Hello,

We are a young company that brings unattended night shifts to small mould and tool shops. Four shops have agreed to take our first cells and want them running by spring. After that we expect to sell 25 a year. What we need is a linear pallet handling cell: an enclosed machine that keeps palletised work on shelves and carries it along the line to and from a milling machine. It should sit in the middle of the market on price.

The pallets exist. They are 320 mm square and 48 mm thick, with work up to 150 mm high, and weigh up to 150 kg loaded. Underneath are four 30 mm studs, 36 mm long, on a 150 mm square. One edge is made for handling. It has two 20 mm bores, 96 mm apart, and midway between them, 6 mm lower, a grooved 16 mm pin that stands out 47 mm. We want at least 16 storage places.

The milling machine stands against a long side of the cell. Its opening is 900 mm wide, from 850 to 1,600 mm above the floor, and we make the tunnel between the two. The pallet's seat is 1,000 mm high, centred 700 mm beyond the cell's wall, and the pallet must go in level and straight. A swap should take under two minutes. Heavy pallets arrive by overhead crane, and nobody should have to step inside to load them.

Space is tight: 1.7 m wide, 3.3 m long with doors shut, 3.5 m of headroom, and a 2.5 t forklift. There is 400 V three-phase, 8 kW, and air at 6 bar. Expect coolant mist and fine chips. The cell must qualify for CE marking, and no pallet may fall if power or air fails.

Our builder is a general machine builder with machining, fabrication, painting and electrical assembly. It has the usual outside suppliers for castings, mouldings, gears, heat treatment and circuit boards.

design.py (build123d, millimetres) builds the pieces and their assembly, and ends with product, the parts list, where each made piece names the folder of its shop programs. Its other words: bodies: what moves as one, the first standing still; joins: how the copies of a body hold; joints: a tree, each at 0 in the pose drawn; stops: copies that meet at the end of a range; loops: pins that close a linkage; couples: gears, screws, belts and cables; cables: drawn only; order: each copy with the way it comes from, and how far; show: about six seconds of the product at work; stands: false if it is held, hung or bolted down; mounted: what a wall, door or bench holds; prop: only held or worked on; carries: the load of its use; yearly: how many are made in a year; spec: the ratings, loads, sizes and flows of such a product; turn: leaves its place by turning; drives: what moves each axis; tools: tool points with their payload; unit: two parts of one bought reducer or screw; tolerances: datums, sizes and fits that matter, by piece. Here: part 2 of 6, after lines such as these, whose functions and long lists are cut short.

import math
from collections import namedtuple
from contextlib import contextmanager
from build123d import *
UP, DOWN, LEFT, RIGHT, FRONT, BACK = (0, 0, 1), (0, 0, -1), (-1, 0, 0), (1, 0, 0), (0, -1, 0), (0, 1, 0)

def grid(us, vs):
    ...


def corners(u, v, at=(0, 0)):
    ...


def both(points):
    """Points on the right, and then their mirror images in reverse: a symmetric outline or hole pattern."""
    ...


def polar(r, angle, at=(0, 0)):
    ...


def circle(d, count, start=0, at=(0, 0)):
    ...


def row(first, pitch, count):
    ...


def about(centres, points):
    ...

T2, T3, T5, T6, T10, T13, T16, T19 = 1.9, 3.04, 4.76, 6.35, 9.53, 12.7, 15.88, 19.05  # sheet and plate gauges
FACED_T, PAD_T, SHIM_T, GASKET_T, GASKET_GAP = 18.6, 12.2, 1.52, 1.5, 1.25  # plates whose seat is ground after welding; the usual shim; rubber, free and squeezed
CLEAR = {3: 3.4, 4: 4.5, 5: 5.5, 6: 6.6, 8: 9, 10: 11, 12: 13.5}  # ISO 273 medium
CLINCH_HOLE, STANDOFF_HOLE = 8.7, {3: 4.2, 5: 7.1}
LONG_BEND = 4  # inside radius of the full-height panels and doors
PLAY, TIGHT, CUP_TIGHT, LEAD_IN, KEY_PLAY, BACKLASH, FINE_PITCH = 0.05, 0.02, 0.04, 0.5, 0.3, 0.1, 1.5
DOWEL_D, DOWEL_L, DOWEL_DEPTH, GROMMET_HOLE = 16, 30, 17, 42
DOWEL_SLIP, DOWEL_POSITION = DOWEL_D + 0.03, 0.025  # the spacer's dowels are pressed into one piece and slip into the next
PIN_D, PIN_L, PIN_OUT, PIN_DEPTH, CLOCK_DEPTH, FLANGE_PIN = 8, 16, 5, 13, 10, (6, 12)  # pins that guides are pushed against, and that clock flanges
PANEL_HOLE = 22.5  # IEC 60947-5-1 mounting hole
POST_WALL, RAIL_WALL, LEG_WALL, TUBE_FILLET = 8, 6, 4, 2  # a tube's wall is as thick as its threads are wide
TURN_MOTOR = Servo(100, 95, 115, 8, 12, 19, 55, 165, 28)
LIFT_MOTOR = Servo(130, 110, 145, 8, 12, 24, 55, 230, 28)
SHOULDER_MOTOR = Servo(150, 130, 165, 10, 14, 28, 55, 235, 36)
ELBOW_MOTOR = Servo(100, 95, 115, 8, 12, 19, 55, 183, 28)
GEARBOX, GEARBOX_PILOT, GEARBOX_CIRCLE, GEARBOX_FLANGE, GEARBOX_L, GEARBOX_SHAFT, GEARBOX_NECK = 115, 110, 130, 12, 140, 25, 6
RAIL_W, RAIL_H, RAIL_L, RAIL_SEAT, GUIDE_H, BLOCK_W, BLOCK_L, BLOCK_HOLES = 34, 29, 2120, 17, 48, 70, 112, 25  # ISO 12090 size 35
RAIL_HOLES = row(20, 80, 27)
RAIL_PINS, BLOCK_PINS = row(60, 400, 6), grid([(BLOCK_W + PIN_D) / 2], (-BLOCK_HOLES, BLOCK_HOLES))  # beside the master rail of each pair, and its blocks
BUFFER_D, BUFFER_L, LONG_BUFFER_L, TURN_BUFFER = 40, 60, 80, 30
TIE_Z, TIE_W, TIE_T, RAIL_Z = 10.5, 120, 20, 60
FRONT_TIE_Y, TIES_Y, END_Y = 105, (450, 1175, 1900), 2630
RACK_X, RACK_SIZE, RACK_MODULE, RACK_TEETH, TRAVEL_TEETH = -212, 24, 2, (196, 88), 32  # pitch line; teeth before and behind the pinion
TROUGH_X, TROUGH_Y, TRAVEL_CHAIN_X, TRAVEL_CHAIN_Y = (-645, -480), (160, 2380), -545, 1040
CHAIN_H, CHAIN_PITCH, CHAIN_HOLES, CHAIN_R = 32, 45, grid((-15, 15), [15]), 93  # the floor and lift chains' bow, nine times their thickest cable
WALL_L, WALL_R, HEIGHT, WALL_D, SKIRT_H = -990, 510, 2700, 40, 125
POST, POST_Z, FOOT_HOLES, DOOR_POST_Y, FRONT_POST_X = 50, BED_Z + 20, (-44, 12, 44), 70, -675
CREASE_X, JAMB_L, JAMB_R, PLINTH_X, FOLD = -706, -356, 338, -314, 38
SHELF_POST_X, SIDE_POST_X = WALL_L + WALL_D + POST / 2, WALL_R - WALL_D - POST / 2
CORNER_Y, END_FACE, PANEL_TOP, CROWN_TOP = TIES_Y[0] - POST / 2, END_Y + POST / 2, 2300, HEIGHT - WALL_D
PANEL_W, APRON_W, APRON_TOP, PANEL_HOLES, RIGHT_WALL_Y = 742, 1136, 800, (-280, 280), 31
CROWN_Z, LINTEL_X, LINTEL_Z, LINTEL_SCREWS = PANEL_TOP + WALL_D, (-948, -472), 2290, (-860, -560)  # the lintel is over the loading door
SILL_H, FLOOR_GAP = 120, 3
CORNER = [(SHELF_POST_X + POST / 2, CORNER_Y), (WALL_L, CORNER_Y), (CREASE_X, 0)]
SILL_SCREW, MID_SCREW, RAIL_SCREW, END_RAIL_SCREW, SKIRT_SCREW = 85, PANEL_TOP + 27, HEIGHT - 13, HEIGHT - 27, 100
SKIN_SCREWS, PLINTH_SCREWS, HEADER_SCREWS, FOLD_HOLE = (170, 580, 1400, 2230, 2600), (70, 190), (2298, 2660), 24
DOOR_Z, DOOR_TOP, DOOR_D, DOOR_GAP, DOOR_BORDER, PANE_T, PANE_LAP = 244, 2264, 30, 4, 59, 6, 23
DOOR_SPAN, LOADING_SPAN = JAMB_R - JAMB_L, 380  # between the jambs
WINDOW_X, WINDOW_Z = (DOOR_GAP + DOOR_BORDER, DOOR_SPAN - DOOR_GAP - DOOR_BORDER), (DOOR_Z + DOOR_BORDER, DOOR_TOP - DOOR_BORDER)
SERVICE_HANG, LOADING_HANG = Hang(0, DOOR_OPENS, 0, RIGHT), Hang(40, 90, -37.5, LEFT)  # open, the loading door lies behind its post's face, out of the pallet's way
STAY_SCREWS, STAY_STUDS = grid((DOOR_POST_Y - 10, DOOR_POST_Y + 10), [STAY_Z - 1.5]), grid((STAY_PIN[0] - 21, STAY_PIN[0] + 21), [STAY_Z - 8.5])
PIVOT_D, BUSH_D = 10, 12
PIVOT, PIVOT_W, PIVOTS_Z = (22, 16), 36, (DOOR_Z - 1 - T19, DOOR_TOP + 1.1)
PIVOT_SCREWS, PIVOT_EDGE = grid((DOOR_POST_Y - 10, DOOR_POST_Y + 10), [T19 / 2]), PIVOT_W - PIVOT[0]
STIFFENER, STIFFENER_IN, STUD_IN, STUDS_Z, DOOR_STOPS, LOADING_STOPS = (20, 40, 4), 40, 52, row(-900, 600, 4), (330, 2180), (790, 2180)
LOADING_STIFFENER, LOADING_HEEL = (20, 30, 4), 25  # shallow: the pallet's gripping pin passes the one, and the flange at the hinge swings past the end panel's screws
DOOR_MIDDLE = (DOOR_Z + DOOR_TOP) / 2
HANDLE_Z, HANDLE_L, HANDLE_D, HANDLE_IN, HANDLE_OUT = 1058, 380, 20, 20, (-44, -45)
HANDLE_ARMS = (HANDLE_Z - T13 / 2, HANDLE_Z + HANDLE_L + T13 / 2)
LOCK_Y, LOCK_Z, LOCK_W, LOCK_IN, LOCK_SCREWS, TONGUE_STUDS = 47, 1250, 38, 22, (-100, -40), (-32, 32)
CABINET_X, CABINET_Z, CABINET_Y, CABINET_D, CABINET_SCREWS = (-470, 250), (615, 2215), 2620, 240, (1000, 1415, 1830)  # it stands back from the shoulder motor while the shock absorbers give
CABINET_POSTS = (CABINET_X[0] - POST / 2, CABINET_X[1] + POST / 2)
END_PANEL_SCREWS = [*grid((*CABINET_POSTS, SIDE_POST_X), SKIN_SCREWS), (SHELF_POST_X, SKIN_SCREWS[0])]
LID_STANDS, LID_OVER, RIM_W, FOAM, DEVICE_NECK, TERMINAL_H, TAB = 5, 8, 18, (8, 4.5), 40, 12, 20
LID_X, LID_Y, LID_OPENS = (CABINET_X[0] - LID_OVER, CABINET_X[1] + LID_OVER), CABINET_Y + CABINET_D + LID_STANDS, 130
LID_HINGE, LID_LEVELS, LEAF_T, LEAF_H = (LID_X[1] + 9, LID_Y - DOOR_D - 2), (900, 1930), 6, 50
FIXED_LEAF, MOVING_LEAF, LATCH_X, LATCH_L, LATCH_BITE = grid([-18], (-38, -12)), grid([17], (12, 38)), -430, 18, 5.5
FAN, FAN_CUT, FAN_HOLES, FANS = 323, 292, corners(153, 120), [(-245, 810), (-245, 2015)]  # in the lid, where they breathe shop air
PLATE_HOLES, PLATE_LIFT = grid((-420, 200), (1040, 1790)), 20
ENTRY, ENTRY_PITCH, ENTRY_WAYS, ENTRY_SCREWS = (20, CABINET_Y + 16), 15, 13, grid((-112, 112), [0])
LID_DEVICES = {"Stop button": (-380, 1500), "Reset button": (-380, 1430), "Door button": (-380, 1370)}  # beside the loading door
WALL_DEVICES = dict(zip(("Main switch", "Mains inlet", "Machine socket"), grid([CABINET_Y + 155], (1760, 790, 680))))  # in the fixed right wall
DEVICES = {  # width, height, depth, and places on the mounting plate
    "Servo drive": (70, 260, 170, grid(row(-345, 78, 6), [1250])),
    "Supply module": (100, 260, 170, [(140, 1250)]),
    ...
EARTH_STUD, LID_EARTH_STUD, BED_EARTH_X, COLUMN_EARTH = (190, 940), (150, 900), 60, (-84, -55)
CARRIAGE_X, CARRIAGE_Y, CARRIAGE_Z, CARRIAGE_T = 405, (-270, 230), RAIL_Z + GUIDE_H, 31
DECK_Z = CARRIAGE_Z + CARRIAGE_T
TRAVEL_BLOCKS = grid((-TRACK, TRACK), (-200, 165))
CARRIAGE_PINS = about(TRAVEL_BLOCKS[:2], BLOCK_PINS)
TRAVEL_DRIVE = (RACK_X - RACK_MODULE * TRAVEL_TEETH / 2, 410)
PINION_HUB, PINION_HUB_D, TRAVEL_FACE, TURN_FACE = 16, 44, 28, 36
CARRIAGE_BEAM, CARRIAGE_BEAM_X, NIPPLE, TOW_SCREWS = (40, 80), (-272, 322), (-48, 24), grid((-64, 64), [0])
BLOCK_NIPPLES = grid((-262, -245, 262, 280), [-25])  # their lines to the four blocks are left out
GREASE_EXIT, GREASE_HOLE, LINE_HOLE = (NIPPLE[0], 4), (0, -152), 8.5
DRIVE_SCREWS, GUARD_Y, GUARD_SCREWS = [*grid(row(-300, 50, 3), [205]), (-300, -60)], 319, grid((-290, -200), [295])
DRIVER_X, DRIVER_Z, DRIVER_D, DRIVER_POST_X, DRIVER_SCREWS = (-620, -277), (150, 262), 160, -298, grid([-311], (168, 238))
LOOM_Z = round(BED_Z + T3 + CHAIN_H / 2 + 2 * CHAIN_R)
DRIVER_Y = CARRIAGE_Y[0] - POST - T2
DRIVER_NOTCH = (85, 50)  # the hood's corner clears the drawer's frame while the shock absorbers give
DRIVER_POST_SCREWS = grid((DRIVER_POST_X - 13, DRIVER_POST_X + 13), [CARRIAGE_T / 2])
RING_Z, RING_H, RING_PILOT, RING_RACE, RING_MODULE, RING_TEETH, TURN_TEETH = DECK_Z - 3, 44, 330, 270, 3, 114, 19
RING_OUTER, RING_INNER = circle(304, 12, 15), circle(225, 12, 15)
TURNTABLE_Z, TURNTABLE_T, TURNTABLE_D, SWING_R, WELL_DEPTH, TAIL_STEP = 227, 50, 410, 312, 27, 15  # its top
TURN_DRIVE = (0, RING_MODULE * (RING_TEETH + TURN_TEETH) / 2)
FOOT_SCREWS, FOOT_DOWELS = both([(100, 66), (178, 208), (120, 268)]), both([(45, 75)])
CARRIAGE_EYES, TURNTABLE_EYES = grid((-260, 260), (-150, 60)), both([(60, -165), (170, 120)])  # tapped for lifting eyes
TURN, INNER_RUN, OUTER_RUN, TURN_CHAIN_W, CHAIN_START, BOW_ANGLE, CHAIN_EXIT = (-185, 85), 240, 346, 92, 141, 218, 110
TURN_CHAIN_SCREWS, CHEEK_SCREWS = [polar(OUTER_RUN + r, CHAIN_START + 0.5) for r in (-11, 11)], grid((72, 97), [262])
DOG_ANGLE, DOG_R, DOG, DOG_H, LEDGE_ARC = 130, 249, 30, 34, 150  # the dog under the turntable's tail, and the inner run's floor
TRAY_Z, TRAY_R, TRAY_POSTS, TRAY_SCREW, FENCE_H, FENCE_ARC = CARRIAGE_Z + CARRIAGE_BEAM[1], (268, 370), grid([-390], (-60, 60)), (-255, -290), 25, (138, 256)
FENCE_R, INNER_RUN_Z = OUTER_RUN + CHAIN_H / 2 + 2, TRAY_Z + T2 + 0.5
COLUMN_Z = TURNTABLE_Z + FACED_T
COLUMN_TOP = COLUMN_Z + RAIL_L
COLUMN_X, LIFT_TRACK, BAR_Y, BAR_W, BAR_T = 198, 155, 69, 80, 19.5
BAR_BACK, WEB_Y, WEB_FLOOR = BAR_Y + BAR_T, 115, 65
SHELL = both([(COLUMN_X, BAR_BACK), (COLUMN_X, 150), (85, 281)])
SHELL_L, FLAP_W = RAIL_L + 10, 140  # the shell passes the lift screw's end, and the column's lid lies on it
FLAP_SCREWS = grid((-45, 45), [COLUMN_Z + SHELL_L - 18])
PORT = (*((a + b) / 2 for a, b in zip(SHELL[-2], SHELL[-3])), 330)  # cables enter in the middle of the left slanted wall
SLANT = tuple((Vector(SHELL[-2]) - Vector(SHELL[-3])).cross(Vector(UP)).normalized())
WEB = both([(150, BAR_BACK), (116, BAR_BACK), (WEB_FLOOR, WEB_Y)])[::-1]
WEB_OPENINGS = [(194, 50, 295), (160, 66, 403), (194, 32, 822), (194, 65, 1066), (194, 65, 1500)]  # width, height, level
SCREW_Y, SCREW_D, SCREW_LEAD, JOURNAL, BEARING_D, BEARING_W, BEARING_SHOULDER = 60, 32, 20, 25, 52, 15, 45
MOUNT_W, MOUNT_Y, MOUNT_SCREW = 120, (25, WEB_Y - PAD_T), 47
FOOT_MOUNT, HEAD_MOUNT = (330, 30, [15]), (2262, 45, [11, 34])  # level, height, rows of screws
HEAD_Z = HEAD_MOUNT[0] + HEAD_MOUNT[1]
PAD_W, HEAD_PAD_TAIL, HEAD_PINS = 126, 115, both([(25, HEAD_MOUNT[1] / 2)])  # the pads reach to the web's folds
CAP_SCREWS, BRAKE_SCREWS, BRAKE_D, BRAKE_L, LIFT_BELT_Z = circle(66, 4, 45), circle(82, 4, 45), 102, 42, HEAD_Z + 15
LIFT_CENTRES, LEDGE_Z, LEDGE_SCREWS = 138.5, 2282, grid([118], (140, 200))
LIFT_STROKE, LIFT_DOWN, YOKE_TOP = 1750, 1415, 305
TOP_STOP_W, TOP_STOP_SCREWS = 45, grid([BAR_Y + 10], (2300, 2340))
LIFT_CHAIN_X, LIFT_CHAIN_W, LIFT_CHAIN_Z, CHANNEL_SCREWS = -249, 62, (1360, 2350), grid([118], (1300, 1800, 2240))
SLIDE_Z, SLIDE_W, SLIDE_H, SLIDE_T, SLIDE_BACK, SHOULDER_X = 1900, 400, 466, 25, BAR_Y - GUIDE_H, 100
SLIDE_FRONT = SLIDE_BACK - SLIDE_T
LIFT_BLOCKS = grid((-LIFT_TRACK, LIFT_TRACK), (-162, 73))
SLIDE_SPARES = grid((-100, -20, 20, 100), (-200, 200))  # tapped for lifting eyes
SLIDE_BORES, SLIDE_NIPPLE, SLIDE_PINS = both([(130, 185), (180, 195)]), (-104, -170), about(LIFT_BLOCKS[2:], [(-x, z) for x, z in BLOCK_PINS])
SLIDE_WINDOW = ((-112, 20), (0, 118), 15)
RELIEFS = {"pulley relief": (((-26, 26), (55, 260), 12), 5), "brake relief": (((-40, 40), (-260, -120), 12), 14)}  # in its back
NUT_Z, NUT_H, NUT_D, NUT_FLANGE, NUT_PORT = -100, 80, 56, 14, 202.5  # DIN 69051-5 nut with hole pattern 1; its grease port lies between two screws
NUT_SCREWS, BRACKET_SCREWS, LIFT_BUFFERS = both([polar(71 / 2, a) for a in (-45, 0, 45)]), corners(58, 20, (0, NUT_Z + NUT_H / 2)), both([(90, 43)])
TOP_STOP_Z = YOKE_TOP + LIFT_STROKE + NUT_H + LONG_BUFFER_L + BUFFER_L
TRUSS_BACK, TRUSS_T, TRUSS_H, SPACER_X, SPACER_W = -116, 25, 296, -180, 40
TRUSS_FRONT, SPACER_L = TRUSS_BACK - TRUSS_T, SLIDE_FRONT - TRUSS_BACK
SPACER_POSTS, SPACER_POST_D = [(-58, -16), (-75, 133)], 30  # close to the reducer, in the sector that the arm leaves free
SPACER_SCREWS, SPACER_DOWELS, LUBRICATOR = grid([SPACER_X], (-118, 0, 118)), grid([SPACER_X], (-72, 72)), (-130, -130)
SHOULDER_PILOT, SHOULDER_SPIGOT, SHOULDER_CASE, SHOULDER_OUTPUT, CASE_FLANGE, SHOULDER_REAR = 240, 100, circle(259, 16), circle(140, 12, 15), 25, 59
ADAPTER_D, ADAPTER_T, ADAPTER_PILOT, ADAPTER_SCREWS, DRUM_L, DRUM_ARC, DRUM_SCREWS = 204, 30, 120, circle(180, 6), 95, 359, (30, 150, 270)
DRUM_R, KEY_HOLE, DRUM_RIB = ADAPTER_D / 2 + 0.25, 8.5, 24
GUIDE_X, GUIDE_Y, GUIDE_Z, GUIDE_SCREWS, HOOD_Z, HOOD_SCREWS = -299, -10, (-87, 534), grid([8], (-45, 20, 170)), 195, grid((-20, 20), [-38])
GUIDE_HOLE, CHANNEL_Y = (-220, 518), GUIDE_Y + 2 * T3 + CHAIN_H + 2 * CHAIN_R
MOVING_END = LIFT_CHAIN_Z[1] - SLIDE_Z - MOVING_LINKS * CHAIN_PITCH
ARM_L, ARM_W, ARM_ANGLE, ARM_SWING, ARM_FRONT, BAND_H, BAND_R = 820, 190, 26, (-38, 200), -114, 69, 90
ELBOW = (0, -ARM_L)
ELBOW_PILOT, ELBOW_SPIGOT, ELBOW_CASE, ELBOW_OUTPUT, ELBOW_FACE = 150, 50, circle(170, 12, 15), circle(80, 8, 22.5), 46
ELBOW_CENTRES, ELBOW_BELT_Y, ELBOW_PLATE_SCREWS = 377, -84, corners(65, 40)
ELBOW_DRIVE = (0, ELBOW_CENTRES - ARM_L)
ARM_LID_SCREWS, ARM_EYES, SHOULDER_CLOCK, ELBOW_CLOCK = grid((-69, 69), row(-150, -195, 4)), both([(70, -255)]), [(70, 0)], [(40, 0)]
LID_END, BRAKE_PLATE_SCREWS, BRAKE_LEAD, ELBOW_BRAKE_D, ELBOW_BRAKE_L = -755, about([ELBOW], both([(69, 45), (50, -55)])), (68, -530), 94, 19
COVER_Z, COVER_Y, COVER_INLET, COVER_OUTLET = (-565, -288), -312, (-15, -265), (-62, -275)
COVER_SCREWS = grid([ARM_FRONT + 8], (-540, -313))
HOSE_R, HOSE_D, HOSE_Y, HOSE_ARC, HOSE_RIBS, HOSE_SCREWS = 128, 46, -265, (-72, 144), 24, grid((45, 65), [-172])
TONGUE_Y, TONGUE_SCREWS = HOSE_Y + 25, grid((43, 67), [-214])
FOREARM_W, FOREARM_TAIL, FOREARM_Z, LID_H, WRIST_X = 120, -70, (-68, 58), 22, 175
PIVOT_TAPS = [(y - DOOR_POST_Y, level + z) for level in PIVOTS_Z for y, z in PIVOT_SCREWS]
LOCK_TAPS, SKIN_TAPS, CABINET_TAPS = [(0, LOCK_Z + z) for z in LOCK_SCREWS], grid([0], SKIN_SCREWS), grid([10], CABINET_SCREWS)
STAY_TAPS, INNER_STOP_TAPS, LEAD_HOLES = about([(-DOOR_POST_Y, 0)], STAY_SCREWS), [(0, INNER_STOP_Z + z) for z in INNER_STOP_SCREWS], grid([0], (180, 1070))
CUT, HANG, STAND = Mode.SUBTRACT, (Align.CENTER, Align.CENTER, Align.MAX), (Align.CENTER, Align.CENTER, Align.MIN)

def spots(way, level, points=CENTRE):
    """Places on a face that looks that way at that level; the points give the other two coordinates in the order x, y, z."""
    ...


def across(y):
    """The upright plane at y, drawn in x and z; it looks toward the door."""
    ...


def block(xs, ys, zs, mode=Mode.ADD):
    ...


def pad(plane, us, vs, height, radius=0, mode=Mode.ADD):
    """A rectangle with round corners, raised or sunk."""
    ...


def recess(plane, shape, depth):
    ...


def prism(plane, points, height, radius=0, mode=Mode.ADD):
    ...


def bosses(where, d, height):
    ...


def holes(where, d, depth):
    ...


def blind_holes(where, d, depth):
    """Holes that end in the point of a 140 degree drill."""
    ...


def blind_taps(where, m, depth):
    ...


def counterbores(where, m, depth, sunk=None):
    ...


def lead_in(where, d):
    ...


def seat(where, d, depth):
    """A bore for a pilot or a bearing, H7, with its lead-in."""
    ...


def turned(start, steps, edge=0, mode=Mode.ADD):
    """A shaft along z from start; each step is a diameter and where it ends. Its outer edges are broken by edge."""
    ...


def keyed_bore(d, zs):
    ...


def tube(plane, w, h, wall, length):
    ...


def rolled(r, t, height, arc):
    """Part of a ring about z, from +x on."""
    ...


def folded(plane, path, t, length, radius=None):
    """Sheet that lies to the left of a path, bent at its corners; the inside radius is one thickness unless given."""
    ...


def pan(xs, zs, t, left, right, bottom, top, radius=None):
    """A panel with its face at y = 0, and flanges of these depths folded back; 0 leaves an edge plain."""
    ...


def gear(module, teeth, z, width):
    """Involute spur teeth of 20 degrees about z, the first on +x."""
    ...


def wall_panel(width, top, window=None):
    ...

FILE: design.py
def make_crown_panel():
    """It stands on a side wall's lower top rail, and reaches to the upper one."""
    return wall_panel(PANEL_W, SKIRT_H + CROWN_TOP - CROWN_Z)


def make_hatch_lintel():
    """The crown over the hatch; the free holes in the rail under it take the tunnel."""
    return wall_panel(APRON_W, SKIRT_H + CROWN_TOP - CROWN_Z)


def make_door_lintel():
    """It hangs from the end rail and closes the wall over the loading door. Fitted turned half round."""
    height = CROWN_TOP - LINTEL_Z
    with BuildPart() as part:
        pan((-LINTEL_X[1], -LINTEL_X[0]), (0, height), T2, *[WALL_D - 2] * 4, LONG_BEND)
        holes(spots(UP, height, [(-x, WALL_D / 2) for x in LINTEL_SCREWS]), CLEAR[6], T2)
    return part.part


def make_end_panel():
    with BuildPart() as part:
        left, jamb, right, sill, top = WALL_L + WALL_D + 2, CABINET_POSTS[0] - POST / 2 + 2, WALL_R - WALL_D, PIVOTS_Z[0] - 4, CROWN_TOP - 2
        prism(across(T2), [(left, RAIL_Z), (right, RAIL_Z), (right, top), (jamb, top), (jamb, sill), (left, sill)], T2, 2)
        pad(across(T2), (CABINET_X[0] - 1, CABINET_X[1] + 1), (CABINET_Z[0] - 1, CABINET_Z[1] + 1), T2, 1, CUT)
        holes(spots(FRONT, 0, END_PANEL_SCREWS), CLEAR[6], T2)
    return part.part


def make_corner_panel():
    """The angled face and the front face left of the door, in one sheet."""
    with BuildPart() as part:
        folded(Plane.XY.offset(SKIRT_H), [*CORNER, (JAMB_L, 0), (JAMB_L, DOOR_POST_Y + POST / 2)], T2, HEIGHT - SKIRT_H, LONG_BEND)
        holes(spots(BACK, CORNER_Y, grid([SHELF_POST_X], SKIN_SCREWS)), CLEAR[6], T2)
        holes(spots(RIGHT, JAMB_L, about([(DOOR_POST_Y, 0)], SKIN_TAPS + STAY_TAPS)), CLEAR[6], T2)
        holes(spots(RIGHT, JAMB_L, about([(DOOR_POST_Y, 0)], PIVOT_TAPS)), CLEAR[8], T2)
        holes(spots(RIGHT, JAMB_L, grid([FOLD_HOLE], HEADER_SCREWS)), CLINCH_HOLE, T2)
    return part.part


def make_corner_skirt():
    """It steps up under the door's heel, and is notched round the first tie."""
    with BuildPart() as part:
        folded(Plane.XY.offset(FLOOR_GAP), [*CORNER, (PLINTH_X, 0), (PLINTH_X, FOLD)], T2, DOOR_Z - DOOR_GAP - FLOOR_GAP, LONG_BEND)
        block((WALL_L, JAMB_L + 1), (0, CORNER_Y), (SKIRT_H - 1, DOOR_Z), CUT)
        block((SHELF_POST_X - 30, SHELF_POST_X + 30), (CORNER_Y - T2, CORNER_Y), (0, RAIL_Z), CUT)
        holes(spots(BACK, CORNER_Y, [(SHELF_POST_X, SKIRT_SCREW)]), CLEAR[6], T2)
        holes(spots(RIGHT, PLINTH_X, grid([FOLD_HOLE], PLINTH_SCREWS)), CLINCH_HOLE, T2)
    return part.part


def make_post_cover():
    with BuildPart() as part:
        folded(Plane.XY.offset(FLOOR_GAP), [(JAMB_R, DOOR_POST_Y + POST / 2), (JAMB_R, 0), (WALL_R, 0), (WALL_R, RIGHT_WALL_Y - 1)], T2, HEIGHT - FLOOR_GAP, LONG_BEND)
        block((JAMB_R, JAMB_R + T2), (FOLD, DOOR_POST_Y + POST), (0, RAIL_Z), CUT)
        holes(spots(LEFT, JAMB_R, about([(DOOR_POST_Y, 0)], SKIN_TAPS + LOCK_TAPS + INNER_STOP_TAPS)), CLEAR[6], T2)
        holes(spots(LEFT, JAMB_R, grid([DOOR_POST_Y], DOOR_STOPS)), CLEAR[8], T2)
        holes(spots(LEFT, JAMB_R, grid([FOLD_HOLE], PLINTH_SCREWS + HEADER_SCREWS)), CLINCH_HOLE, T2)
    return part.part


def cross_panel(left, zs, screws):
    with BuildPart() as part:
        pan((left, JAMB_R), zs, T2, FOLD, FOLD, 0, FOLD)
        holes(spots(RIGHT, JAMB_R, grid([FOLD_HOLE], screws)), CLEAR[6], JAMB_R - left)
    return part.part


def make_plinth():
    return cross_panel(PLINTH_X, (FLOOR_GAP, DOOR_Z - DOOR_GAP), PLINTH_SCREWS)


def make_header():
    return cross_panel(JAMB_L, (DOOR_TOP + DOOR_GAP, HEIGHT), HEADER_SCREWS)


# ======== Doors; x = 0 is the jamb on the hinge side
def tongue_studs(span):
    return about([(span - LOCK_IN, LOCK_Z)], grid([0], TONGUE_STUDS))


def stiffener_studs(span, hang):
    return about([(0, DOOR_MIDDLE)], grid((STUD_IN - hang.lap, span - STUD_IN), STUDS_Z))


def stay_studs(hang):
    return about([(hang.shoe, 0)], STAY_STUDS)


def pivot(hang):
    return PIVOT[0] - hang.lap, PIVOT[1]


def door(span, hang, heel, glazed):
    with BuildPart() as part:
        pan((DOOR_GAP - hang.lap, span - DOOR_GAP), (DOOR_Z, DOOR_TOP), T2, heel, *[DOOR_D] * 3, LONG_BEND)
        holes(spots(UP, DOOR_TOP, [pivot(hang)]), BUSH_D + 0.5, DOOR_TOP)
        holes(spots(FRONT, 0, grid([span - HANDLE_IN], HANDLE_ARMS)), CLEAR[6], T2)
        holes(spots(FRONT, 0, tongue_studs(span) + stiffener_studs(span, hang) + stay_studs(hang)), 5, T2)
        if glazed:
            pad(across(T2), WINDOW_X, WINDOW_Z, T2, 2, CUT)
    return part.part


def make_service_door():
    return door(DOOR_SPAN, SERVICE_HANG, DOOR_D, True)


def make_loading_door():
    return door(LOADING_SPAN, LOADING_HANG, LOADING_HEEL, False)


def make_pane():
    with BuildPart() as part:
        pad(across(PANE_T), *((a - PANE_LAP, b + PANE_LAP) for a, b in (WINDOW_X, WINDOW_Z)), PANE_T, 5)
        holes(spots(FRONT, 0, stiffener_studs(DOOR_SPAN, SERVICE_HANG)), 9, PANE_T)  # wide, for the pane's growth in the warm
    return part.part


def stiffener(w, depth, t):
    """An angle behind each of a door's long edges; on the service door it also holds the pane."""
    length = WINDOW_Z[1] - WINDOW_Z[0]
    with BuildPart() as part:
        prism(Plane.XY.offset(-length / 2), [(0, 0), (w, 0), (w, t), (t, t), (t, depth), (0, depth)], length)
        holes(spots(FRONT, 0, grid([STUD_IN - STIFFENER_IN], STUDS_Z)), 5.8, t)  # ISO 273 coarse, for studs so far apart
    return part.part


def make_door_stiffener():
    return stiffener(*STIFFENER)


def make_loading_door_stiffener():
    return stiffener(*LOADING_STIFFENER)


def pivot_bracket(hang, heel, step):
    """It lies on the post's face as far as the step, and reaches from there to its heel."""
    x, y = pivot(hang)
    with BuildPart() as part:
        prism(Plane.XY, [(heel, 3), (PIVOT_W, 3), (PIVOT_W, DOOR_POST_Y + POST / 2), (0, DOOR_POST_Y + POST / 2), (0, step), (heel, FOLD - 3)], T19, 2)
        seat(spots(UP, T19, [(x, y)]), PIVOT_D, T19)
        lead_in(spots(DOWN, 0, [(x, y)]), PIVOT_D)
        holes(spots(RIGHT, PIVOT_W, PIVOT_SCREWS), CLEAR[8], PIVOT_W)
        holes(spots(hang.side, x + sum(hang.side) * PIVOT_EDGE, [(y, T19 / 2)]), 6, PIVOT_EDGE)
    return part.part


def make_pivot_bracket():
    return pivot_bracket(SERVICE_HANG, 8, DOOR_POST_Y - POST / 2)


def make_cranked_bracket():
    """It carries the loading door's pivot round the corner of the post."""
    return pivot_bracket(LOADING_HANG, pivot(LOADING_HANG)[0] - PIVOT_EDGE, FOLD - 3)


def make_pivot_block():
    with BuildPart() as part:
        block((-12, 28), (-10, 10), (-10, 10))
        seat(spots(DOWN, -10), BUSH_D - TIGHT, 20)
    return part.part


def make_handle_arm():
    with BuildPart() as part:
        with BuildSketch(Plane.XY.offset(-T13 / 2)):
            Polygon((9, 0), (-14, 0), polar(HANDLE_D / 2, 135, HANDLE_OUT), polar(HANDLE_D / 2, -45, HANDLE_OUT), (9, -20), align=None)
            with Locations(HANDLE_OUT):
                Circle(HANDLE_D / 2 + 0.5)
        extrude(amount=T13, dir=UP)
        holes(spots(UP, T13 / 2, [HANDLE_OUT]), CLEAR[6], T13)
        blind_taps(spots(BACK, 0), 6, 13)
    return part.part


def make_handle_bar():
    with BuildPart() as part:
        bosses(spots(UP, 0), HANDLE_D, HANDLE_L)
        blind_taps(spots(UP, HANDLE_L) + spots(DOWN, 0), 6, 15)
    return part.part


# ======== Control cabinet; y = 0 is the face inside the cell
def leaf_screws(leaf):
    return about(grid([LID_HINGE[1]], LID_LEVELS), leaf)


def make_cabinet():
    """Back and side walls in one sheet; the rims carry the lid's gasket, and its latches catch behind the left one."""
    (left, right), (low, top), inside = CABINET_X, CABINET_Z, [(-CABINET_Y, 0)]
    with BuildPart() as part:
        folded(Plane.XY.offset(low + T2), [(left + RIM_W, CABINET_D), (left, CABINET_D), (left, 0), (right, 0), (right, CABINET_D), (right - RIM_W, CABINET_D)], T2, top - low - 2 * T2)
        holes(spots(FRONT, 0, PLATE_HOLES), STANDOFF_HOLE[5], T2)
        holes(spots(FRONT, 0, [EARTH_STUD]), 5, T2)
        holes(spots(LEFT, left, about([(END_Y - CABINET_Y, 0)], CABINET_TAPS)), CLEAR[8], right - left)
        holes(spots(RIGHT, right, about(inside, leaf_screws(FIXED_LEAF))), CLINCH_HOLE, T2)
        holes(spots(RIGHT, right, about(inside, WALL_DEVICES.values())), PANEL_HOLE, T2)
    return part.part


def make_cabinet_roof():
    """Roof and floor are welded tight all round."""
    with BuildPart() as part:
        pad(Plane.XY, CABINET_X, (0, CABINET_D), T2, 2 * T2)
    return part.part


def make_cabinet_floor():
    entry, half = (ENTRY[0], ENTRY[1] - CABINET_Y), ENTRY_PITCH * ENTRY_WAYS / 2 + 2
    with BuildPart() as part:
        pad(Plane.XY, CABINET_X, (0, CABINET_D), T2, 2 * T2)
        holes(spots(DOWN, 0, about([entry], ENTRY_SCREWS)), CLEAR[5], T2)
        pad(Plane((*entry, 0)), (-half, half), (-11, 11), T2, 4, CUT)
    return part.part


def make_cabinet_lid():
    """The cabinet's door: it laps over the rim, hinged on the right. Drawn as a panel, and fitted turned half round."""
    with BuildPart() as part:
        pan((-LID_X[1], -LID_X[0]), (CABINET_Z[0] - LID_OVER, CABINET_Z[1] + LID_OVER), T2, *[DOOR_D] * 4)
        holes(spots(LEFT, -LID_X[1], [(LID_Y - y, z) for y, z in leaf_screws(MOVING_LEAF)]), CLINCH_HOLE, T2)
        holes(spots(FRONT, 0, [(-x, z) for x, z in [*LID_DEVICES.values(), *grid([LATCH_X], LID_LEVELS)]]), PANEL_HOLE, T2)
        holes(spots(FRONT, 0, both([LID_EARTH_STUD])[1:]), 5, T2)
        for x, z in FANS:
            pad(across(T2), (-x - FAN_CUT / 2, -x + FAN_CUT / 2), (z - FAN_CUT / 2, z + FAN_CUT / 2), T2, 1, CUT)
        holes(spots(FRONT, 0, about([(-x, z) for x, z in FANS], FAN_HOLES)), CLEAR[4], T2)
    return part.part


def device_screws(name):
    return about(DEVICES[name][3], grid([0], (-DEVICES[name][1] / 2 - TAB, DEVICES[name][1] / 2 + TAB)))


def make_mounting_plate():
    with BuildPart() as part:
        pad(across(T6), (CABINET_X[0] + 30, CABINET_X[1] - 30), (1020, 1810), T6, 5)
        holes(spots(FRONT, 0, PLATE_HOLES), CLEAR[5], T6)
        holes(spots(FRONT, 0, [p for name in DEVICES for p in device_screws(name)]), 5, T6)
    return part.part


# ======== Carriage
def make_carriage_plate():
    with BuildPart() as part:
        block((-CARRIAGE_X, CARRIAGE_X), CARRIAGE_Y, (0, CARRIAGE_T))
        seat(spots(UP, CARRIAGE_T), RING_PILOT, DECK_Z - RING_Z)
        holes(spots(UP, CARRIAGE_T, RING_OUTER + CARRIAGE_EYES), 10, CARRIAGE_T)
        counterbores(spots(UP, CARRIAGE_T, about(TRAVEL_BLOCKS, corners(BLOCK_HOLES, BLOCK_HOLES))), 8, CARRIAGE_T)
        holes(spots(UP, CARRIAGE_T, DRIVE_SCREWS), 11.5, CARRIAGE_T)  # their play sets the pinion's backlash
        holes(spots(UP, CARRIAGE_T, [GREASE_HOLE]), LINE_HOLE, CARRIAGE_T)
        holes(spots(UP, CARRIAGE_T, CARRIAGE_PINS), PIN_D, CARRIAGE_T)
        blind_taps(spots(UP, CARRIAGE_T, TRAY_POSTS), 6, 12)
        blind_taps(spots(FRONT, CARRIAGE_Y[0], DRIVER_POST_SCREWS), 8, 14)
    return part.part


def make_carriage_beam():
    with BuildPart() as part:
        tube(Plane.YZ.offset(CARRIAGE_BEAM_X[0]), *CARRIAGE_BEAM, RAIL_WALL, CARRIAGE_BEAM_X[1] - CARRIAGE_BEAM_X[0])
        holes(spots(FRONT, -CARRIAGE_BEAM[0] / 2, [NIPPLE, *BLOCK_NIPPLES]), 8, RAIL_WALL)
        holes(spots(DOWN, -CARRIAGE_BEAM[1] / 2, [GREASE_EXIT]), LINE_HOLE, RAIL_WALL)  # for the grease line
        holes(spots(UP, CARRIAGE_BEAM[1] / 2, [(TRAY_SCREW[0], 0)]), 6, RAIL_WALL)
    return part.part


def make_drive_plate():
    with BuildPart() as part:
        pad(Plane.XY, (TRAVEL_DRIVE[0] - 76, TRAVEL_DRIVE[0] + 76), (DRIVE_SCREWS[-1][1] - 20, TRAVEL_DRIVE[1] + 76), T13, 8)
        seat(spots(UP, T13, [TRAVEL_DRIVE]), GEARBOX_PILOT, T13)
        holes(spots(UP, T13, circle(GEARBOX_CIRCLE, 4, 45, TRAVEL_DRIVE)), 8, T13)
        holes(spots(UP, T13, DRIVE_SCREWS), 10, T13)
        holes(spots(UP, T13, GUARD_SCREWS), 6, T13)
    return part.part


def pinion(module, teeth, width):
    """Its hub goes on first, against the gearbox's shoulder; a key drives it and a set screw keeps it there."""
    with BuildPart() as part:
        turned(0, [(PINION_HUB_D, PINION_HUB)])
        gear(module, teeth, PINION_HUB, width)
        keyed_bore(GEARBOX_SHAFT, (0, PINION_HUB + width))
        lead_in(spots(DOWN, 0), GEARBOX_SHAFT)
        holes(spots(LEFT, -PINION_HUB_D / 2, [(0, PINION_HUB / 2)]), 6, PINION_HUB_D / 2)
    return part.part


def make_travel_pinion():
    return pinion(RACK_MODULE, TRAVEL_TEETH, TRAVEL_FACE)


def make_turn_pinion():
    return pinion(RING_MODULE, TURN_TEETH, TURN_FACE)


def make_motor_guard():
    """A slotted sheet that keeps the turning column's cables off the travel motor."""
    with BuildPart() as part:
        folded(Plane.YZ.offset(TRAVEL_DRIVE[0] - 70), [(GUARD_Y - 40, 0), (GUARD_Y, 0), (GUARD_Y, 385)], T3, 140)
        holes(spots(DOWN, 0, GUARD_SCREWS), CLEAR[6], T3)
        with BuildSketch(across(GUARD_Y)), Locations(*grid([TRAVEL_DRIVE[0]], row(85, 30, 10))):
            SlotOverall(116, 11)
        extrude(amount=T3, mode=CUT)
    return part.part


def make_driver_post():
    with BuildPart() as part:
        block((DRIVER_POST_X - POST / 2, DRIVER_POST_X + POST / 2), (-POST, 0), (0, 145))
        holes(spots(FRONT, -POST, DRIVER_POST_SCREWS), CLEAR[8], POST)
        blind_taps(spots(FRONT, -POST, about([(0, -CARRIAGE_Z)], DRIVER_SCREWS)), 6, 13)
    return part.part

def make_chain_driver():
    """The hood that tows the floor chain; the cables enter by its window and leave by its open back."""
    low, top = DRIVER_Z
    with BuildPart() as part:
        folded(Plane.YZ.offset(DRIVER_X[0]), [(DRIVER_D, top), (0, top), (0, low)], T2, DRIVER_X[1] - DRIVER_X[0])
        holes(spots(UP, top, [(0, -DRIVER_Y)]), 2 * TRAY_R[1] + 4, T2)  # room for the turn chain
        block((DRIVER_X[0], DRIVER_X[0] + DRIVER_NOTCH[0]), (DRIVER_D - DRIVER_NOTCH[1], DRIVER_D), (top - T2, top), CUT)
        holes(spots(FRONT, 0, DRIVER_SCREWS), CLEAR[6], T2)
        holes(spots(FRONT, 0, about([(TRAVEL_CHAIN_X, LOOM_Z)], TOW_SCREWS)), CLEAR[5], T2)
        pad(across(T2), (TRAVEL_CHAIN_X - 52, TRAVEL_CHAIN_X + 52), (LOOM_Z - 13, LOOM_Z + 13), T2, 3, CUT)
    return part.part


def make_chain_tray():
    """The turn chain's outer run and bow glide on it, and the loom lies on its wing."""
    with BuildPart() as part:
        with BuildSketch() as plan:
            Polygon((0, 0), (-400, 400), (-400, -400), (-14, -400), align=None)
            Circle(TRAY_R[1], mode=Mode.INTERSECT)
            Polygon((-250, 305), (-320, 305), (-385, 265), (-480, -80), (-270, -235), (-270, -308), (-150, -308), (-250, 200), align=None)
            Circle(TRAY_R[0], mode=CUT)
            fillet(plan.vertices(), 5)
        extrude(amount=T2, dir=UP)
        holes(spots(UP, T2, [*TRAY_POSTS, TRAY_SCREW]), CLEAR[6], T2)
        holes(spots(UP, T2, TURN_CHAIN_SCREWS), CLEAR[5], T2)
    return part.part


def make_chain_fence():
    with BuildPart() as part:
        rolled(FENCE_R, T2, FENCE_H, FENCE_ARC[1] - FENCE_ARC[0])
    return part.part


# ======== Turntable and column
def make_turntable():
    """z = 0 is its top. The tail under the column is stepped to pass over the carriage beam and the chain tray."""
    with BuildPart() as part:
        with BuildSketch() as plan:
            Rectangle(TURNTABLE_D, SWING_R + 1, align=(Align.CENTER, Align.MIN))
            Circle(SWING_R, mode=Mode.INTERSECT)
            fillet(plan.vertices().group_by(Axis.Y)[1], 20)
            Circle(TURNTABLE_D / 2)
        extrude(amount=-TURNTABLE_T)
        with BuildSketch(Plane.XY.offset(-TURNTABLE_T)):
            Circle(SWING_R + 1)
            Circle(-CARRIAGE_Y[0] - 5, mode=CUT)
        extrude(amount=TAIL_STEP, mode=CUT)
        seat(spots(DOWN, -TURNTABLE_T), RING_RACE, RING_Z + RING_H - TURNTABLE_Z + TURNTABLE_T)
        pad(Plane((*TURN_DRIVE, -WELL_DEPTH)), (-64, 64), (-64, 64), WELL_DEPTH, 12, CUT)
        seat(spots(UP, -WELL_DEPTH, [TURN_DRIVE]), GEARBOX_PILOT, TURNTABLE_T)
        blind_taps(spots(UP, -WELL_DEPTH, circle(GEARBOX_CIRCLE, 4, 45, TURN_DRIVE)), 8, 16)
        counterbores(spots(UP, 0, RING_INNER), 12, TURNTABLE_T)
        holes(spots(UP, 0, TURNTABLE_EYES), 10, TURNTABLE_T)
        blind_taps(spots(UP, 0, FOOT_SCREWS), 12, 24)
        blind_holes(spots(UP, 0, FOOT_DOWELS), DOWEL_D, DOWEL_DEPTH)
    return part.part


def make_chain_ledge():
    """Stitch-welded to the turntable's rim, under the turn chain's inner run."""
    with BuildPart() as part:
        rolled(TURNTABLE_D / 2, INNER_RUN + CHAIN_H / 2 + 2 - TURNTABLE_D / 2, T6, LEDGE_ARC)
    return part.part


def make_turn_dog():
    """Welded under the turntable; it meets a buffer at each end of the turn."""
    with BuildPart() as part:
        block((-DOG / 2, DOG / 2), (-DOG / 2, DOG / 2), (-DOG_H, 0))
    return part.part


TURN_STOP_TAP = spots(BACK, DOG / 2, [(0, DOG_H - TURN_BUFFER / 2)])


def make_turn_stop():
    with BuildPart() as part:
        block((-DOG / 2, DOG / 2), (-DOG / 2, DOG / 2), (0, DOG_H))
        blind_taps(TURN_STOP_TAP, 8, 20)
    return part.part


def make_column_foot():
    with BuildPart() as part:
        with BuildSketch() as plan:
            with Locations((0, SLIDE_BACK + 3)):
                Rectangle(2 * (COLUMN_X + 24), SWING_R, align=(Align.CENTER, Align.MIN))
            Circle(SWING_R, mode=Mode.INTERSECT)
            fillet(plan.vertices(), 6)
            with Locations(TURN_DRIVE):
                Circle(TURN_MOTOR.frame / 2 + TURN_MOTOR.plug + 2, mode=CUT)
        extrude(amount=FACED_T)
        holes(spots(UP, FACED_T, FOOT_SCREWS), CLEAR[12], FACED_T)
        seat(spots(DOWN, 0, FOOT_DOWELS), DOWEL_D, FACED_T)
    return part.part


BAR_PINS = grid([(RAIL_W + PIN_D) / 2], RAIL_PINS)


def rail_bar(inward, pins=()):
    """The ground seat of one lift rail; x = 0 is the rail's middle, z = 0 its foot."""
    side = -sum(inward)
    with BuildPart() as part:
        block((side * (COLUMN_X - LIFT_TRACK), side * (COLUMN_X - LIFT_TRACK - BAR_W)), (0, BAR_T), (0, RAIL_L))
        holes(spots(FRONT, 0, grid([0], RAIL_HOLES)), 8, BAR_T)
        blind_taps(spots(inward, side * (COLUMN_X - LIFT_TRACK - BAR_W), about([(-BAR_Y, -COLUMN_Z)], TOP_STOP_SCREWS)), 8, 18)
        if pins:
            blind_holes(spots(FRONT, 0, pins), PIN_D, PIN_DEPTH)
    return part.part


def make_left_rail_bar():
    return rail_bar(RIGHT)


def make_right_rail_bar():
    return rail_bar(LEFT, BAR_PINS)


def make_column_shell():
    """The column's back, with a hatch by which the turn motor comes out, a hand hole at the lift motor's plug, and a cable port."""
    with BuildPart() as part:
        folded(Plane.XY.offset(COLUMN_Z), SHELL, T6, SHELL_L, 8)
        for zs in ((350, 690), (2010, 2190)):
            pad(across(SHELL[2][1]), (-58, 58), zs, T6, 30, CUT)
        holes([Plane(PORT, z_dir=SLANT).location], 64, T6 + 1)
        holes(spots(LEFT, -COLUMN_X, CHANNEL_SCREWS), 6, T6)
        holes(spots(BACK, SHELL[2][1], FLAP_SCREWS), 6, T6)
        block((-FLAP_W / 2 - 1, FLAP_W / 2 + 1), (SHELL[2][1] - T6, SHELL[2][1]), (COLUMN_Z + SHELL_L - 2, COLUMN_Z + SHELL_L), CUT)  # room for the bend of the lid's flap
    return part.part


def make_column_lid():
    """It keeps chips off the lift belt; in front it leaves room for the slide and its guide blocks."""
    top, back = COLUMN_Z + SHELL_L, SHELL[2][1]
    with BuildPart() as part:
        prism(Plane.XY.offset(top), both([(60, 28), (60, 70), (COLUMN_X, 70), (COLUMN_X, 150), (88, back - 4)]), T2)
        folded(Plane.YZ.offset(-FLAP_W / 2), [(back - 50, top), (back, top), (back, top - 32)], T2, FLAP_W)
        holes(spots(BACK, back + T2, FLAP_SCREWS), CLEAR[6], T2)
    return part.part


def make_column_web():
    """The column's front, dished round the screw, with rounded openings and a notch for the belt."""
    with BuildPart() as part:
        folded(Plane.XY.offset(COLUMN_Z), WEB, T5, RAIL_L)
        for width, height, z in [*WEB_OPENINGS, (160, 100, HEAD_Z + 55)]:
            pad(across(WEB_Y + T5), (-WEB_FLOOR, WEB_FLOOR), (z - height / 2, z + height / 2), T5, 0, CUT)
            for side in (-1, 1):
                slope = (Vector(WEB[-2]) - Vector(WEB[-3])).normalized()
                flank = Plane((side * WEB_FLOOR, WEB_Y, z), x_dir=(side * slope.X, slope.Y, 0), z_dir=(side * slope.Y, -slope.X, 0))
                pad(flank.offset(-2 * T5), (-30, (width / 2 - WEB_FLOOR) / slope.X), (-height / 2, height / 2), 3 * T5, 12, CUT)
        block((-12, 12), (WEB_Y, WEB_Y + T5), (COLUMN_Z, HEAD_Z))  # a spine behind the screw
    return part.part


def make_column_cheek():
    with BuildPart() as part:
        prism(Plane.YZ.offset(-T16 / 2), [(30, 0), (200, 0), (200, 40), (140, 504), (BAR_Y, 504), (30, 40)], T16, 3)
        holes(spots(LEFT, -T16 / 2, about([(0, -COLUMN_Z)], CHEEK_SCREWS)), 6, T16)
    return part.part


def make_stop_yoke():
    top = YOKE_TOP - COLUMN_Z
    with BuildPart() as part:
        prism(across(0), both([(110, 0), (110, top), (68, top), (68, 20)]), T19, 3)
    return part.part


def make_motor_ledge():
    """Welded into the column's slanted side, under the lift motor's plate."""
    wall = lambda x: (x, PORT[1] + (T6 - SLANT[0] * (x + PORT[0])) / -SLANT[1])
    with BuildPart() as part:
        prism(Plane.XY.offset(-T13 / 2), [(100, 110), (COLUMN_X - T6, 110), (COLUMN_X - T6, 140), wall(184), wall(100)], T13, 2)
        holes(spots(UP, T13 / 2, LEDGE_SCREWS), 8, T13)
    return part.part


def mount_pad(mount, tail=0, pins=()):
    """Ground after welding in one setting with the rail seats, so that the screw runs parallel to the rails."""
    with BuildPart() as part:
        pad(across(0), (-PAD_W / 2, PAD_W / 2), (-tail, mount[1]), PAD_T, 2)
        holes(spots(FRONT, -PAD_T, grid((-MOUNT_SCREW, MOUNT_SCREW), mount[2])), 8, PAD_T)
        if pins:
            holes(spots(FRONT, -PAD_T, pins), PIN_D, PAD_T)
    return part.part


def make_foot_pad():
    return mount_pad(FOOT_MOUNT)


def make_head_pad():
    """Its tail spreads the hanging load's moment along the web's two folds, and two pins carry the mount."""
    return mount_pad(HEAD_MOUNT, HEAD_PAD_TAIL, HEAD_PINS)


def make_top_stop():
    with BuildPart() as part:
        block((-TOP_STOP_W / 2, TOP_STOP_W / 2), (28, 88), (0, COLUMN_TOP - TOP_STOP_Z))
        holes(spots(RIGHT, TOP_STOP_W / 2, about([(0, -TOP_STOP_Z)], TOP_STOP_SCREWS)), CLEAR[8], TOP_STOP_W)
    return part.part


def mount_block(mount):
    front, back = (y - SCREW_Y for y in MOUNT_Y)
    pad(Plane.XY, (-MOUNT_W / 2, MOUNT_W / 2), (front, back), mount[1], 3)
    counterbores(spots(FRONT, front, grid((-MOUNT_SCREW, MOUNT_SCREW), mount[2])), 8, back - front)


def make_foot_mount():
    """The lower bearing slides in it as the screw grows warm; the screw brake hangs under it."""
    with BuildPart() as part:
        mount_block(FOOT_MOUNT)
        seat(spots(UP, FOOT_MOUNT[1]), BEARING_D, FOOT_MOUNT[1])
        blind_taps(spots(DOWN, 0, BRAKE_SCREWS), 5, 10)
    return part.part


def make_head_mount():
    """The screw hangs from the step under its pair of angular-contact bearings."""
    top = spots(UP, HEAD_MOUNT[1])
    with BuildPart() as part:
        mount_block(HEAD_MOUNT)
        seat(top, BEARING_D, 2 * BEARING_W)
        holes(top, BEARING_SHOULDER, HEAD_MOUNT[1])
        blind_taps(spots(UP, HEAD_MOUNT[1], CAP_SCREWS), 5, 10)
        blind_holes(spots(BACK, MOUNT_Y[1] - SCREW_Y, HEAD_PINS), PIN_D, CLOCK_DEPTH)
    return part.part


def make_bearing_cap():
    with BuildPart() as part:
        pad(Plane.XY, (-33, 33), (-33, 33), T5, 8)
        holes(spots(UP, T5), BEARING_SHOULDER, T5)
        holes(spots(UP, T5, CAP_SCREWS), CLEAR[5], T5)
    return part.part


def motor_plate(outline, t, motor, screws, m, slide, earth=()):
    """A motor hangs under it; its slots tension the belt."""
    with BuildPart() as part:
        prism(Plane.XY, outline, t, 6)
        seat(spots(DOWN, 0), motor.pilot, t)
        holes(spots(DOWN, 0, circle(motor.circle, 4, 45)), motor.screw, t)
        if earth:
            holes(spots(DOWN, 0, earth), 5, t)
        with BuildSketch(), Locations(*screws):
            SlotCenterToCenter(m / 2, CLEAR[m], rotation=slide)
        extrude(amount=t, mode=CUT)
    return part.part


def make_lift_motor_plate():
    return motor_plate(both([(135, -74), (135, 10), (82, 70)]), T10, LIFT_MOTOR, about([(0, -SCREW_Y - LIFT_CENTRES)], both(LEDGE_SCREWS)), 8, 90, [COLUMN_EARTH])


def make_chain_channel():
    with BuildPart() as part:
        folded(Plane.XY.offset(1265), [(-COLUMN_X, 95), (-COLUMN_X, CHANNEL_Y), (-296, CHANNEL_Y), (-296, CHANNEL_Y - 36)], T3, LIFT_CHAIN_Z[1] - 1265)
        holes(spots(RIGHT, -COLUMN_X, CHANNEL_SCREWS), CLEAR[6], T3)
        holes(spots(BACK, CHANNEL_Y, about([(LIFT_CHAIN_X, LIFT_CHAIN_Z[0])], CHAIN_HOLES)), CLINCH_HOLE, T3)
    return part.part


# ======== Slide
def make_slide_plate():
    with BuildPart() as part:
        pad(across(SLIDE_T), (-SLIDE_W / 2, SLIDE_W / 2), (-SLIDE_H / 2, SLIDE_H / 2), SLIDE_T, 3)
        recess(across(SLIDE_T), SLIDE_WINDOW, SLIDE_T)  # the nut's grease line passes here
        for shape, depth in RELIEFS.values():
            recess(across(SLIDE_T), shape, depth)
        counterbores(spots(FRONT, 0, about(LIFT_BLOCKS, corners(BLOCK_HOLES, BLOCK_HOLES)) + SLIDE_BORES), 8, SLIDE_T)
        counterbores(spots(FRONT, 0, BRACKET_SCREWS), 10, SLIDE_T)
        holes(spots(FRONT, 0, SPACER_SCREWS + SPACER_POSTS + SLIDE_SPARES), 12, SLIDE_T)
        holes(spots(FRONT, 0, [SLIDE_NIPPLE]), 8, SLIDE_T)
        blind_holes(spots(BACK, SLIDE_T, SLIDE_PINS), PIN_D, PIN_DEPTH)
        blind_holes(spots(FRONT, 0, SPACER_DOWELS), DOWEL_D, DOWEL_DEPTH)
        blind_taps(spots(LEFT, -SLIDE_W / 2, about([(-SLIDE_FRONT, 0)], GUIDE_SCREWS)), 6, 11)
    return part.part


def make_nut_bracket():
    axis = [(0, SCREW_Y)]
    with BuildPart() as part:
        prism(Plane.XY, both([(110, SLIDE_BACK), (110, 64), (45, 98)]), NUT_H, 3)
        seat(spots(UP, NUT_H, axis), NUT_D, NUT_H)
        blind_taps(spots(UP, NUT_H, about(axis, NUT_SCREWS) + LIFT_BUFFERS) + spots(DOWN, 0, LIFT_BUFFERS), 8, 20)
        blind_taps(spots(FRONT, SLIDE_BACK, about([(0, -NUT_Z)], BRACKET_SCREWS)), 10, 20)
    return part.part


def make_spacer():
    with BuildPart() as part:
        block((SPACER_X - SPACER_W / 2, SPACER_X + SPACER_W / 2), (0, SPACER_L), (-TRUSS_H / 2, TRUSS_H / 2))
        holes(spots(FRONT, 0, SPACER_SCREWS), CLEAR[12], SPACER_L)
        blind_holes(spots(FRONT, 0, SPACER_DOWELS), DOWEL_D, DOWEL_DEPTH)
        blind_holes(spots(BACK, SPACER_L, SPACER_DOWELS), DOWEL_SLIP, DOWEL_DEPTH)
    return part.part


def make_spacer_post():
    """Two of them prop the truss plate beside the reducer; just past each end of its swing, the arm comes to a dead stop on one."""
    with BuildPart() as part:
        turned(0, [(SPACER_POST_D, SPACER_L)], LEAD_IN)
        holes(spots(UP, SPACER_L), CLEAR[12], SPACER_L)
    return part.part


def make_truss_plate():
    axis = [(SHOULDER_X, 0)]
    with BuildPart() as part:
        with BuildSketch(across(TRUSS_T)) as outline:
            with Locations(*axis):
                Rectangle(SHOULDER_X + 209, TRUSS_H, align=(Align.MAX, Align.CENTER))
                fillet(outline.vertices().group_by(Axis.X)[0], 4)
                Circle(TRUSS_H / 2)
        extrude(amount=TRUSS_T)
        for window in ([(-160, 90), (-160, -110), (-5, -110)], [(-165, 122), (-62, -10), (-30, 122)]):
            prism(across(TRUSS_T), window, TRUSS_T, 10, CUT)
        seat(spots(FRONT, 0, axis), SHOULDER_PILOT, TRUSS_T)
        holes(spots(FRONT, 0, about(axis, SHOULDER_CASE)), 10, TRUSS_T)
        holes(spots(FRONT, 0, SPACER_SCREWS + SPACER_POSTS), CLEAR[12], TRUSS_T)
        holes(spots(FRONT, 0, SPACER_DOWELS), DOWEL_SLIP, TRUSS_T)
        holes(spots(FRONT, 0, [LUBRICATOR]), 8, TRUSS_T)
    return part.part


def drum_spots(r, angles=DRUM_SCREWS):
    return [Rot(0, 0, angle) * spots(RIGHT, r, [(0, ADAPTER_T / 2)])[0] for angle in angles]


def make_motor_adapter():
    with BuildPart() as part:
        turned(-4, [(ADAPTER_PILOT - PLAY, 0), (ADAPTER_D, ADAPTER_T)], LEAD_IN)
        seat(spots(UP, ADAPTER_T), SHOULDER_MOTOR.pilot, 5)
        holes(spots(UP, ADAPTER_T), 60, ADAPTER_T + 4)
        counterbores(spots(UP, ADAPTER_T, ADAPTER_SCREWS), 8, ADAPTER_T)
        blind_taps(spots(UP, ADAPTER_T, circle(SHOULDER_MOTOR.circle, 4, 45)), 10, 20)
        blind_taps(drum_spots(ADAPTER_D / 2), 5, 11)
        holes(drum_spots(ADAPTER_D / 2, [90]), KEY_HOLE, ADAPTER_D / 2)  # a hex key reaches the clamp hub
    return part.part


def make_hose_drum():
    with BuildPart() as part:
        rolled(DRUM_R, T3, DRUM_L, DRUM_ARC)
        holes(drum_spots(DRUM_R + T3), CLEAR[5], 2 * T3)
        holes(drum_spots(DRUM_R + T3, [90]), KEY_HOLE, 2 * T3)
    return part.part


def make_drum_rib():
    with BuildPart() as part:
        pad(across(T3 / 2), (DRUM_R - DRUM_RIB, DRUM_R - 0.02), (ADAPTER_T + 5, DRUM_L), T3, 1)
    return part.part


def make_chain_guide():
    """The upright on the slide that takes the lift chain's moving end."""
    edge = -SLIDE_W / 2
    with BuildPart() as part:
        folded(Plane.XY.offset(GUIDE_Z[0]), [(GUIDE_X, GUIDE_Y + 30), (GUIDE_X, GUIDE_Y), (edge, GUIDE_Y), (edge, SLIDE_BACK)], T3, GUIDE_Z[1] - GUIDE_Z[0])
        holes(spots(RIGHT, edge, GUIDE_SCREWS), CLEAR[6], T3)
        holes(spots(LEFT, GUIDE_X, GUIDE_SCREWS), KEY_HOLE, T3)  # a hex key reaches those screws
        holes(spots(FRONT, GUIDE_Y, [GUIDE_HOLE]), CLEAR[6], T3)
        holes(spots(FRONT, GUIDE_Y, about([(LIFT_CHAIN_X, MOVING_END)], CHAIN_HOLES) + about([(LIFT_CHAIN_X, HOOD_Z)], HOOD_SCREWS)), CLINCH_HOLE, T3)
        pad(across(GUIDE_Y + T3), (LIFT_CHAIN_X - 26, LIFT_CHAIN_X + 26), (HOOD_Z - 24, HOOD_Z + 16), T3, 3, CUT)
    return part.part


# ======== Arm
def arm_outline(width, t):
    with BuildSketch(across(t)) as sketch, Locations((0, -ARM_L / 2)):
        SlotCenterToCenter(ARM_L, width, rotation=90)
    extrude(sketch.sketch, t)


def make_arm_face():
    """It carries both reducers and the elbow motor; its face is ground, and its holes and pilots are cut, after welding."""
    with BuildPart() as part:
        arm_outline(ARM_W, FACED_T)
        seat(spots(FRONT, 0), SHOULDER_SPIGOT, FACED_T)
        seat(spots(FRONT, 0, [ELBOW]), ELBOW_PILOT, FACED_T)
        holes(spots(FRONT, 0, [ELBOW_DRIVE]), 60, FACED_T)
        holes(spots(FRONT, 0, SHOULDER_OUTPUT), CLEAR[12], FACED_T)
        blind_holes(spots(FRONT, 0, SHOULDER_CLOCK), PIN_D, CLOCK_DEPTH)
        holes(spots(FRONT, 0, [BRAKE_LEAD]), LINE_HOLE, FACED_T)
        holes(spots(FRONT, 0, about([ELBOW_DRIVE], ELBOW_PLATE_SCREWS) + ARM_EYES), 8, FACED_T)
        blind_taps(spots(FRONT, 0, about([ELBOW], ELBOW_CASE)), 8, 12)
        for way in (LEFT, RIGHT):
            blind_taps(spots(way, sum(way) * ARM_W / 2, about([(-ARM_FRONT, 0)], COVER_SCREWS)), 5, 11)
    return part.part


def make_arm_band():
    """Half of the box's rim: two of them meet in the middle."""
    with BuildPart() as part:
        with BuildSketch(across(BAND_H)):
            with Locations((0, -ARM_L / 2)):
                SlotCenterToCenter(ARM_L, 2 * BAND_R, rotation=90)
                SlotCenterToCenter(ARM_L, 2 * (BAND_R - T5), rotation=90, mode=CUT)
                Rectangle(ARM_W, ARM_L, align=(Align.CENTER, Align.MAX), mode=CUT)
        extrude(amount=BAND_H)
    return part.part


def make_arm_back():
    with BuildPart() as part:
        arm_outline(ARM_W, T6)
        with BuildSketch(across(T6)):
            Circle(81)
            with Locations((0, ELBOW_CENTRES / 2 - ARM_L)):
                SlotCenterToCenter(ELBOW_CENTRES, 110, rotation=90)
        extrude(amount=T6, mode=CUT)
        holes(spots(FRONT, 0, ARM_LID_SCREWS + BRAKE_PLATE_SCREWS), 5, T6)
    return part.part


def make_arm_lid():
    """It and the brake plate are bedded in flange sealant."""
    with BuildPart() as part:
        arm_outline(ARM_W - 10, T2)
        block((-ARM_W, ARM_W), (0, T2), (LID_END, -2 * ARM_L), CUT)
        holes(spots(FRONT, 0, ARM_LID_SCREWS), CLEAR[5], T2)
    return part.part


def make_brake_plate():
    """It closes the arm's end, and holds the second elbow brake, on the reducer's own shaft."""
    with BuildPart() as part:
        arm_outline(ARM_W - 10, T5)
        block((-ARM_W, ARM_W), (0, T5), (LID_END - 0.5, ARM_W), CUT)
        holes(spots(FRONT, 0, BRAKE_PLATE_SCREWS + about([ELBOW], BRAKE_SCREWS)), CLEAR[5], T5)
    return part.part


def make_elbow_motor_plate():
    return motor_plate(both([(80, -58), (80, 58)]), T10, ELBOW_MOTOR, ELBOW_PLATE_SCREWS, 8, 90)


def make_motor_cover():
    low, top = COVER_Z
    with BuildPart() as part:
        folded(Plane.YZ.offset(-ARM_W / 2), [(ARM_FRONT - 0.5, top), (COVER_Y, top), (COVER_Y, low), (ARM_FRONT - 0.5, low)], T2, ARM_W)
        holes(spots(UP, top, [COVER_INLET]) + spots(DOWN, low, [COVER_OUTLET]), GROMMET_HOLE, T2)
        holes(spots(UP, top, TONGUE_SCREWS), CLINCH_HOLE, T2)
    return part.part


def make_cover_side():
    with BuildPart() as part:
        pad(Plane.YZ.offset(-T2 / 2), (COVER_Y, ARM_FRONT + 18), COVER_Z, T2, 2 * T2)
        holes(spots(RIGHT, T2 / 2, COVER_SCREWS), CLEAR[5], T2)
    return part.part


def make_hose_bracket():
    with BuildPart() as part:
        folded(Plane.YZ.offset(30), [(TONGUE_Y, -125), (TONGUE_Y, COVER_Z[1]), (TONGUE_Y + 40, COVER_Z[1])], T3, 50)
        holes(spots(FRONT, TONGUE_Y, HOSE_SCREWS), CLINCH_HOLE, T3)
        holes(spots(DOWN, COVER_Z[1], TONGUE_SCREWS), CLEAR[6], T3)
    return part.part


# ======== Forearm, wrist and gripper
def forearm_plan(z, height):
    with BuildSketch(Plane.XY.offset(z)) as plan, Locations((WRIST_X, 0)):
        Rectangle(WRIST_X - FOREARM_TAIL, FOREARM_W, align=(Align.MAX, Align.CENTER))
        fillet(plan.vertices().group_by(Axis.X)[0], 3)
        Circle(FOREARM_W / 2)
    extrude(plan.sketch, height)
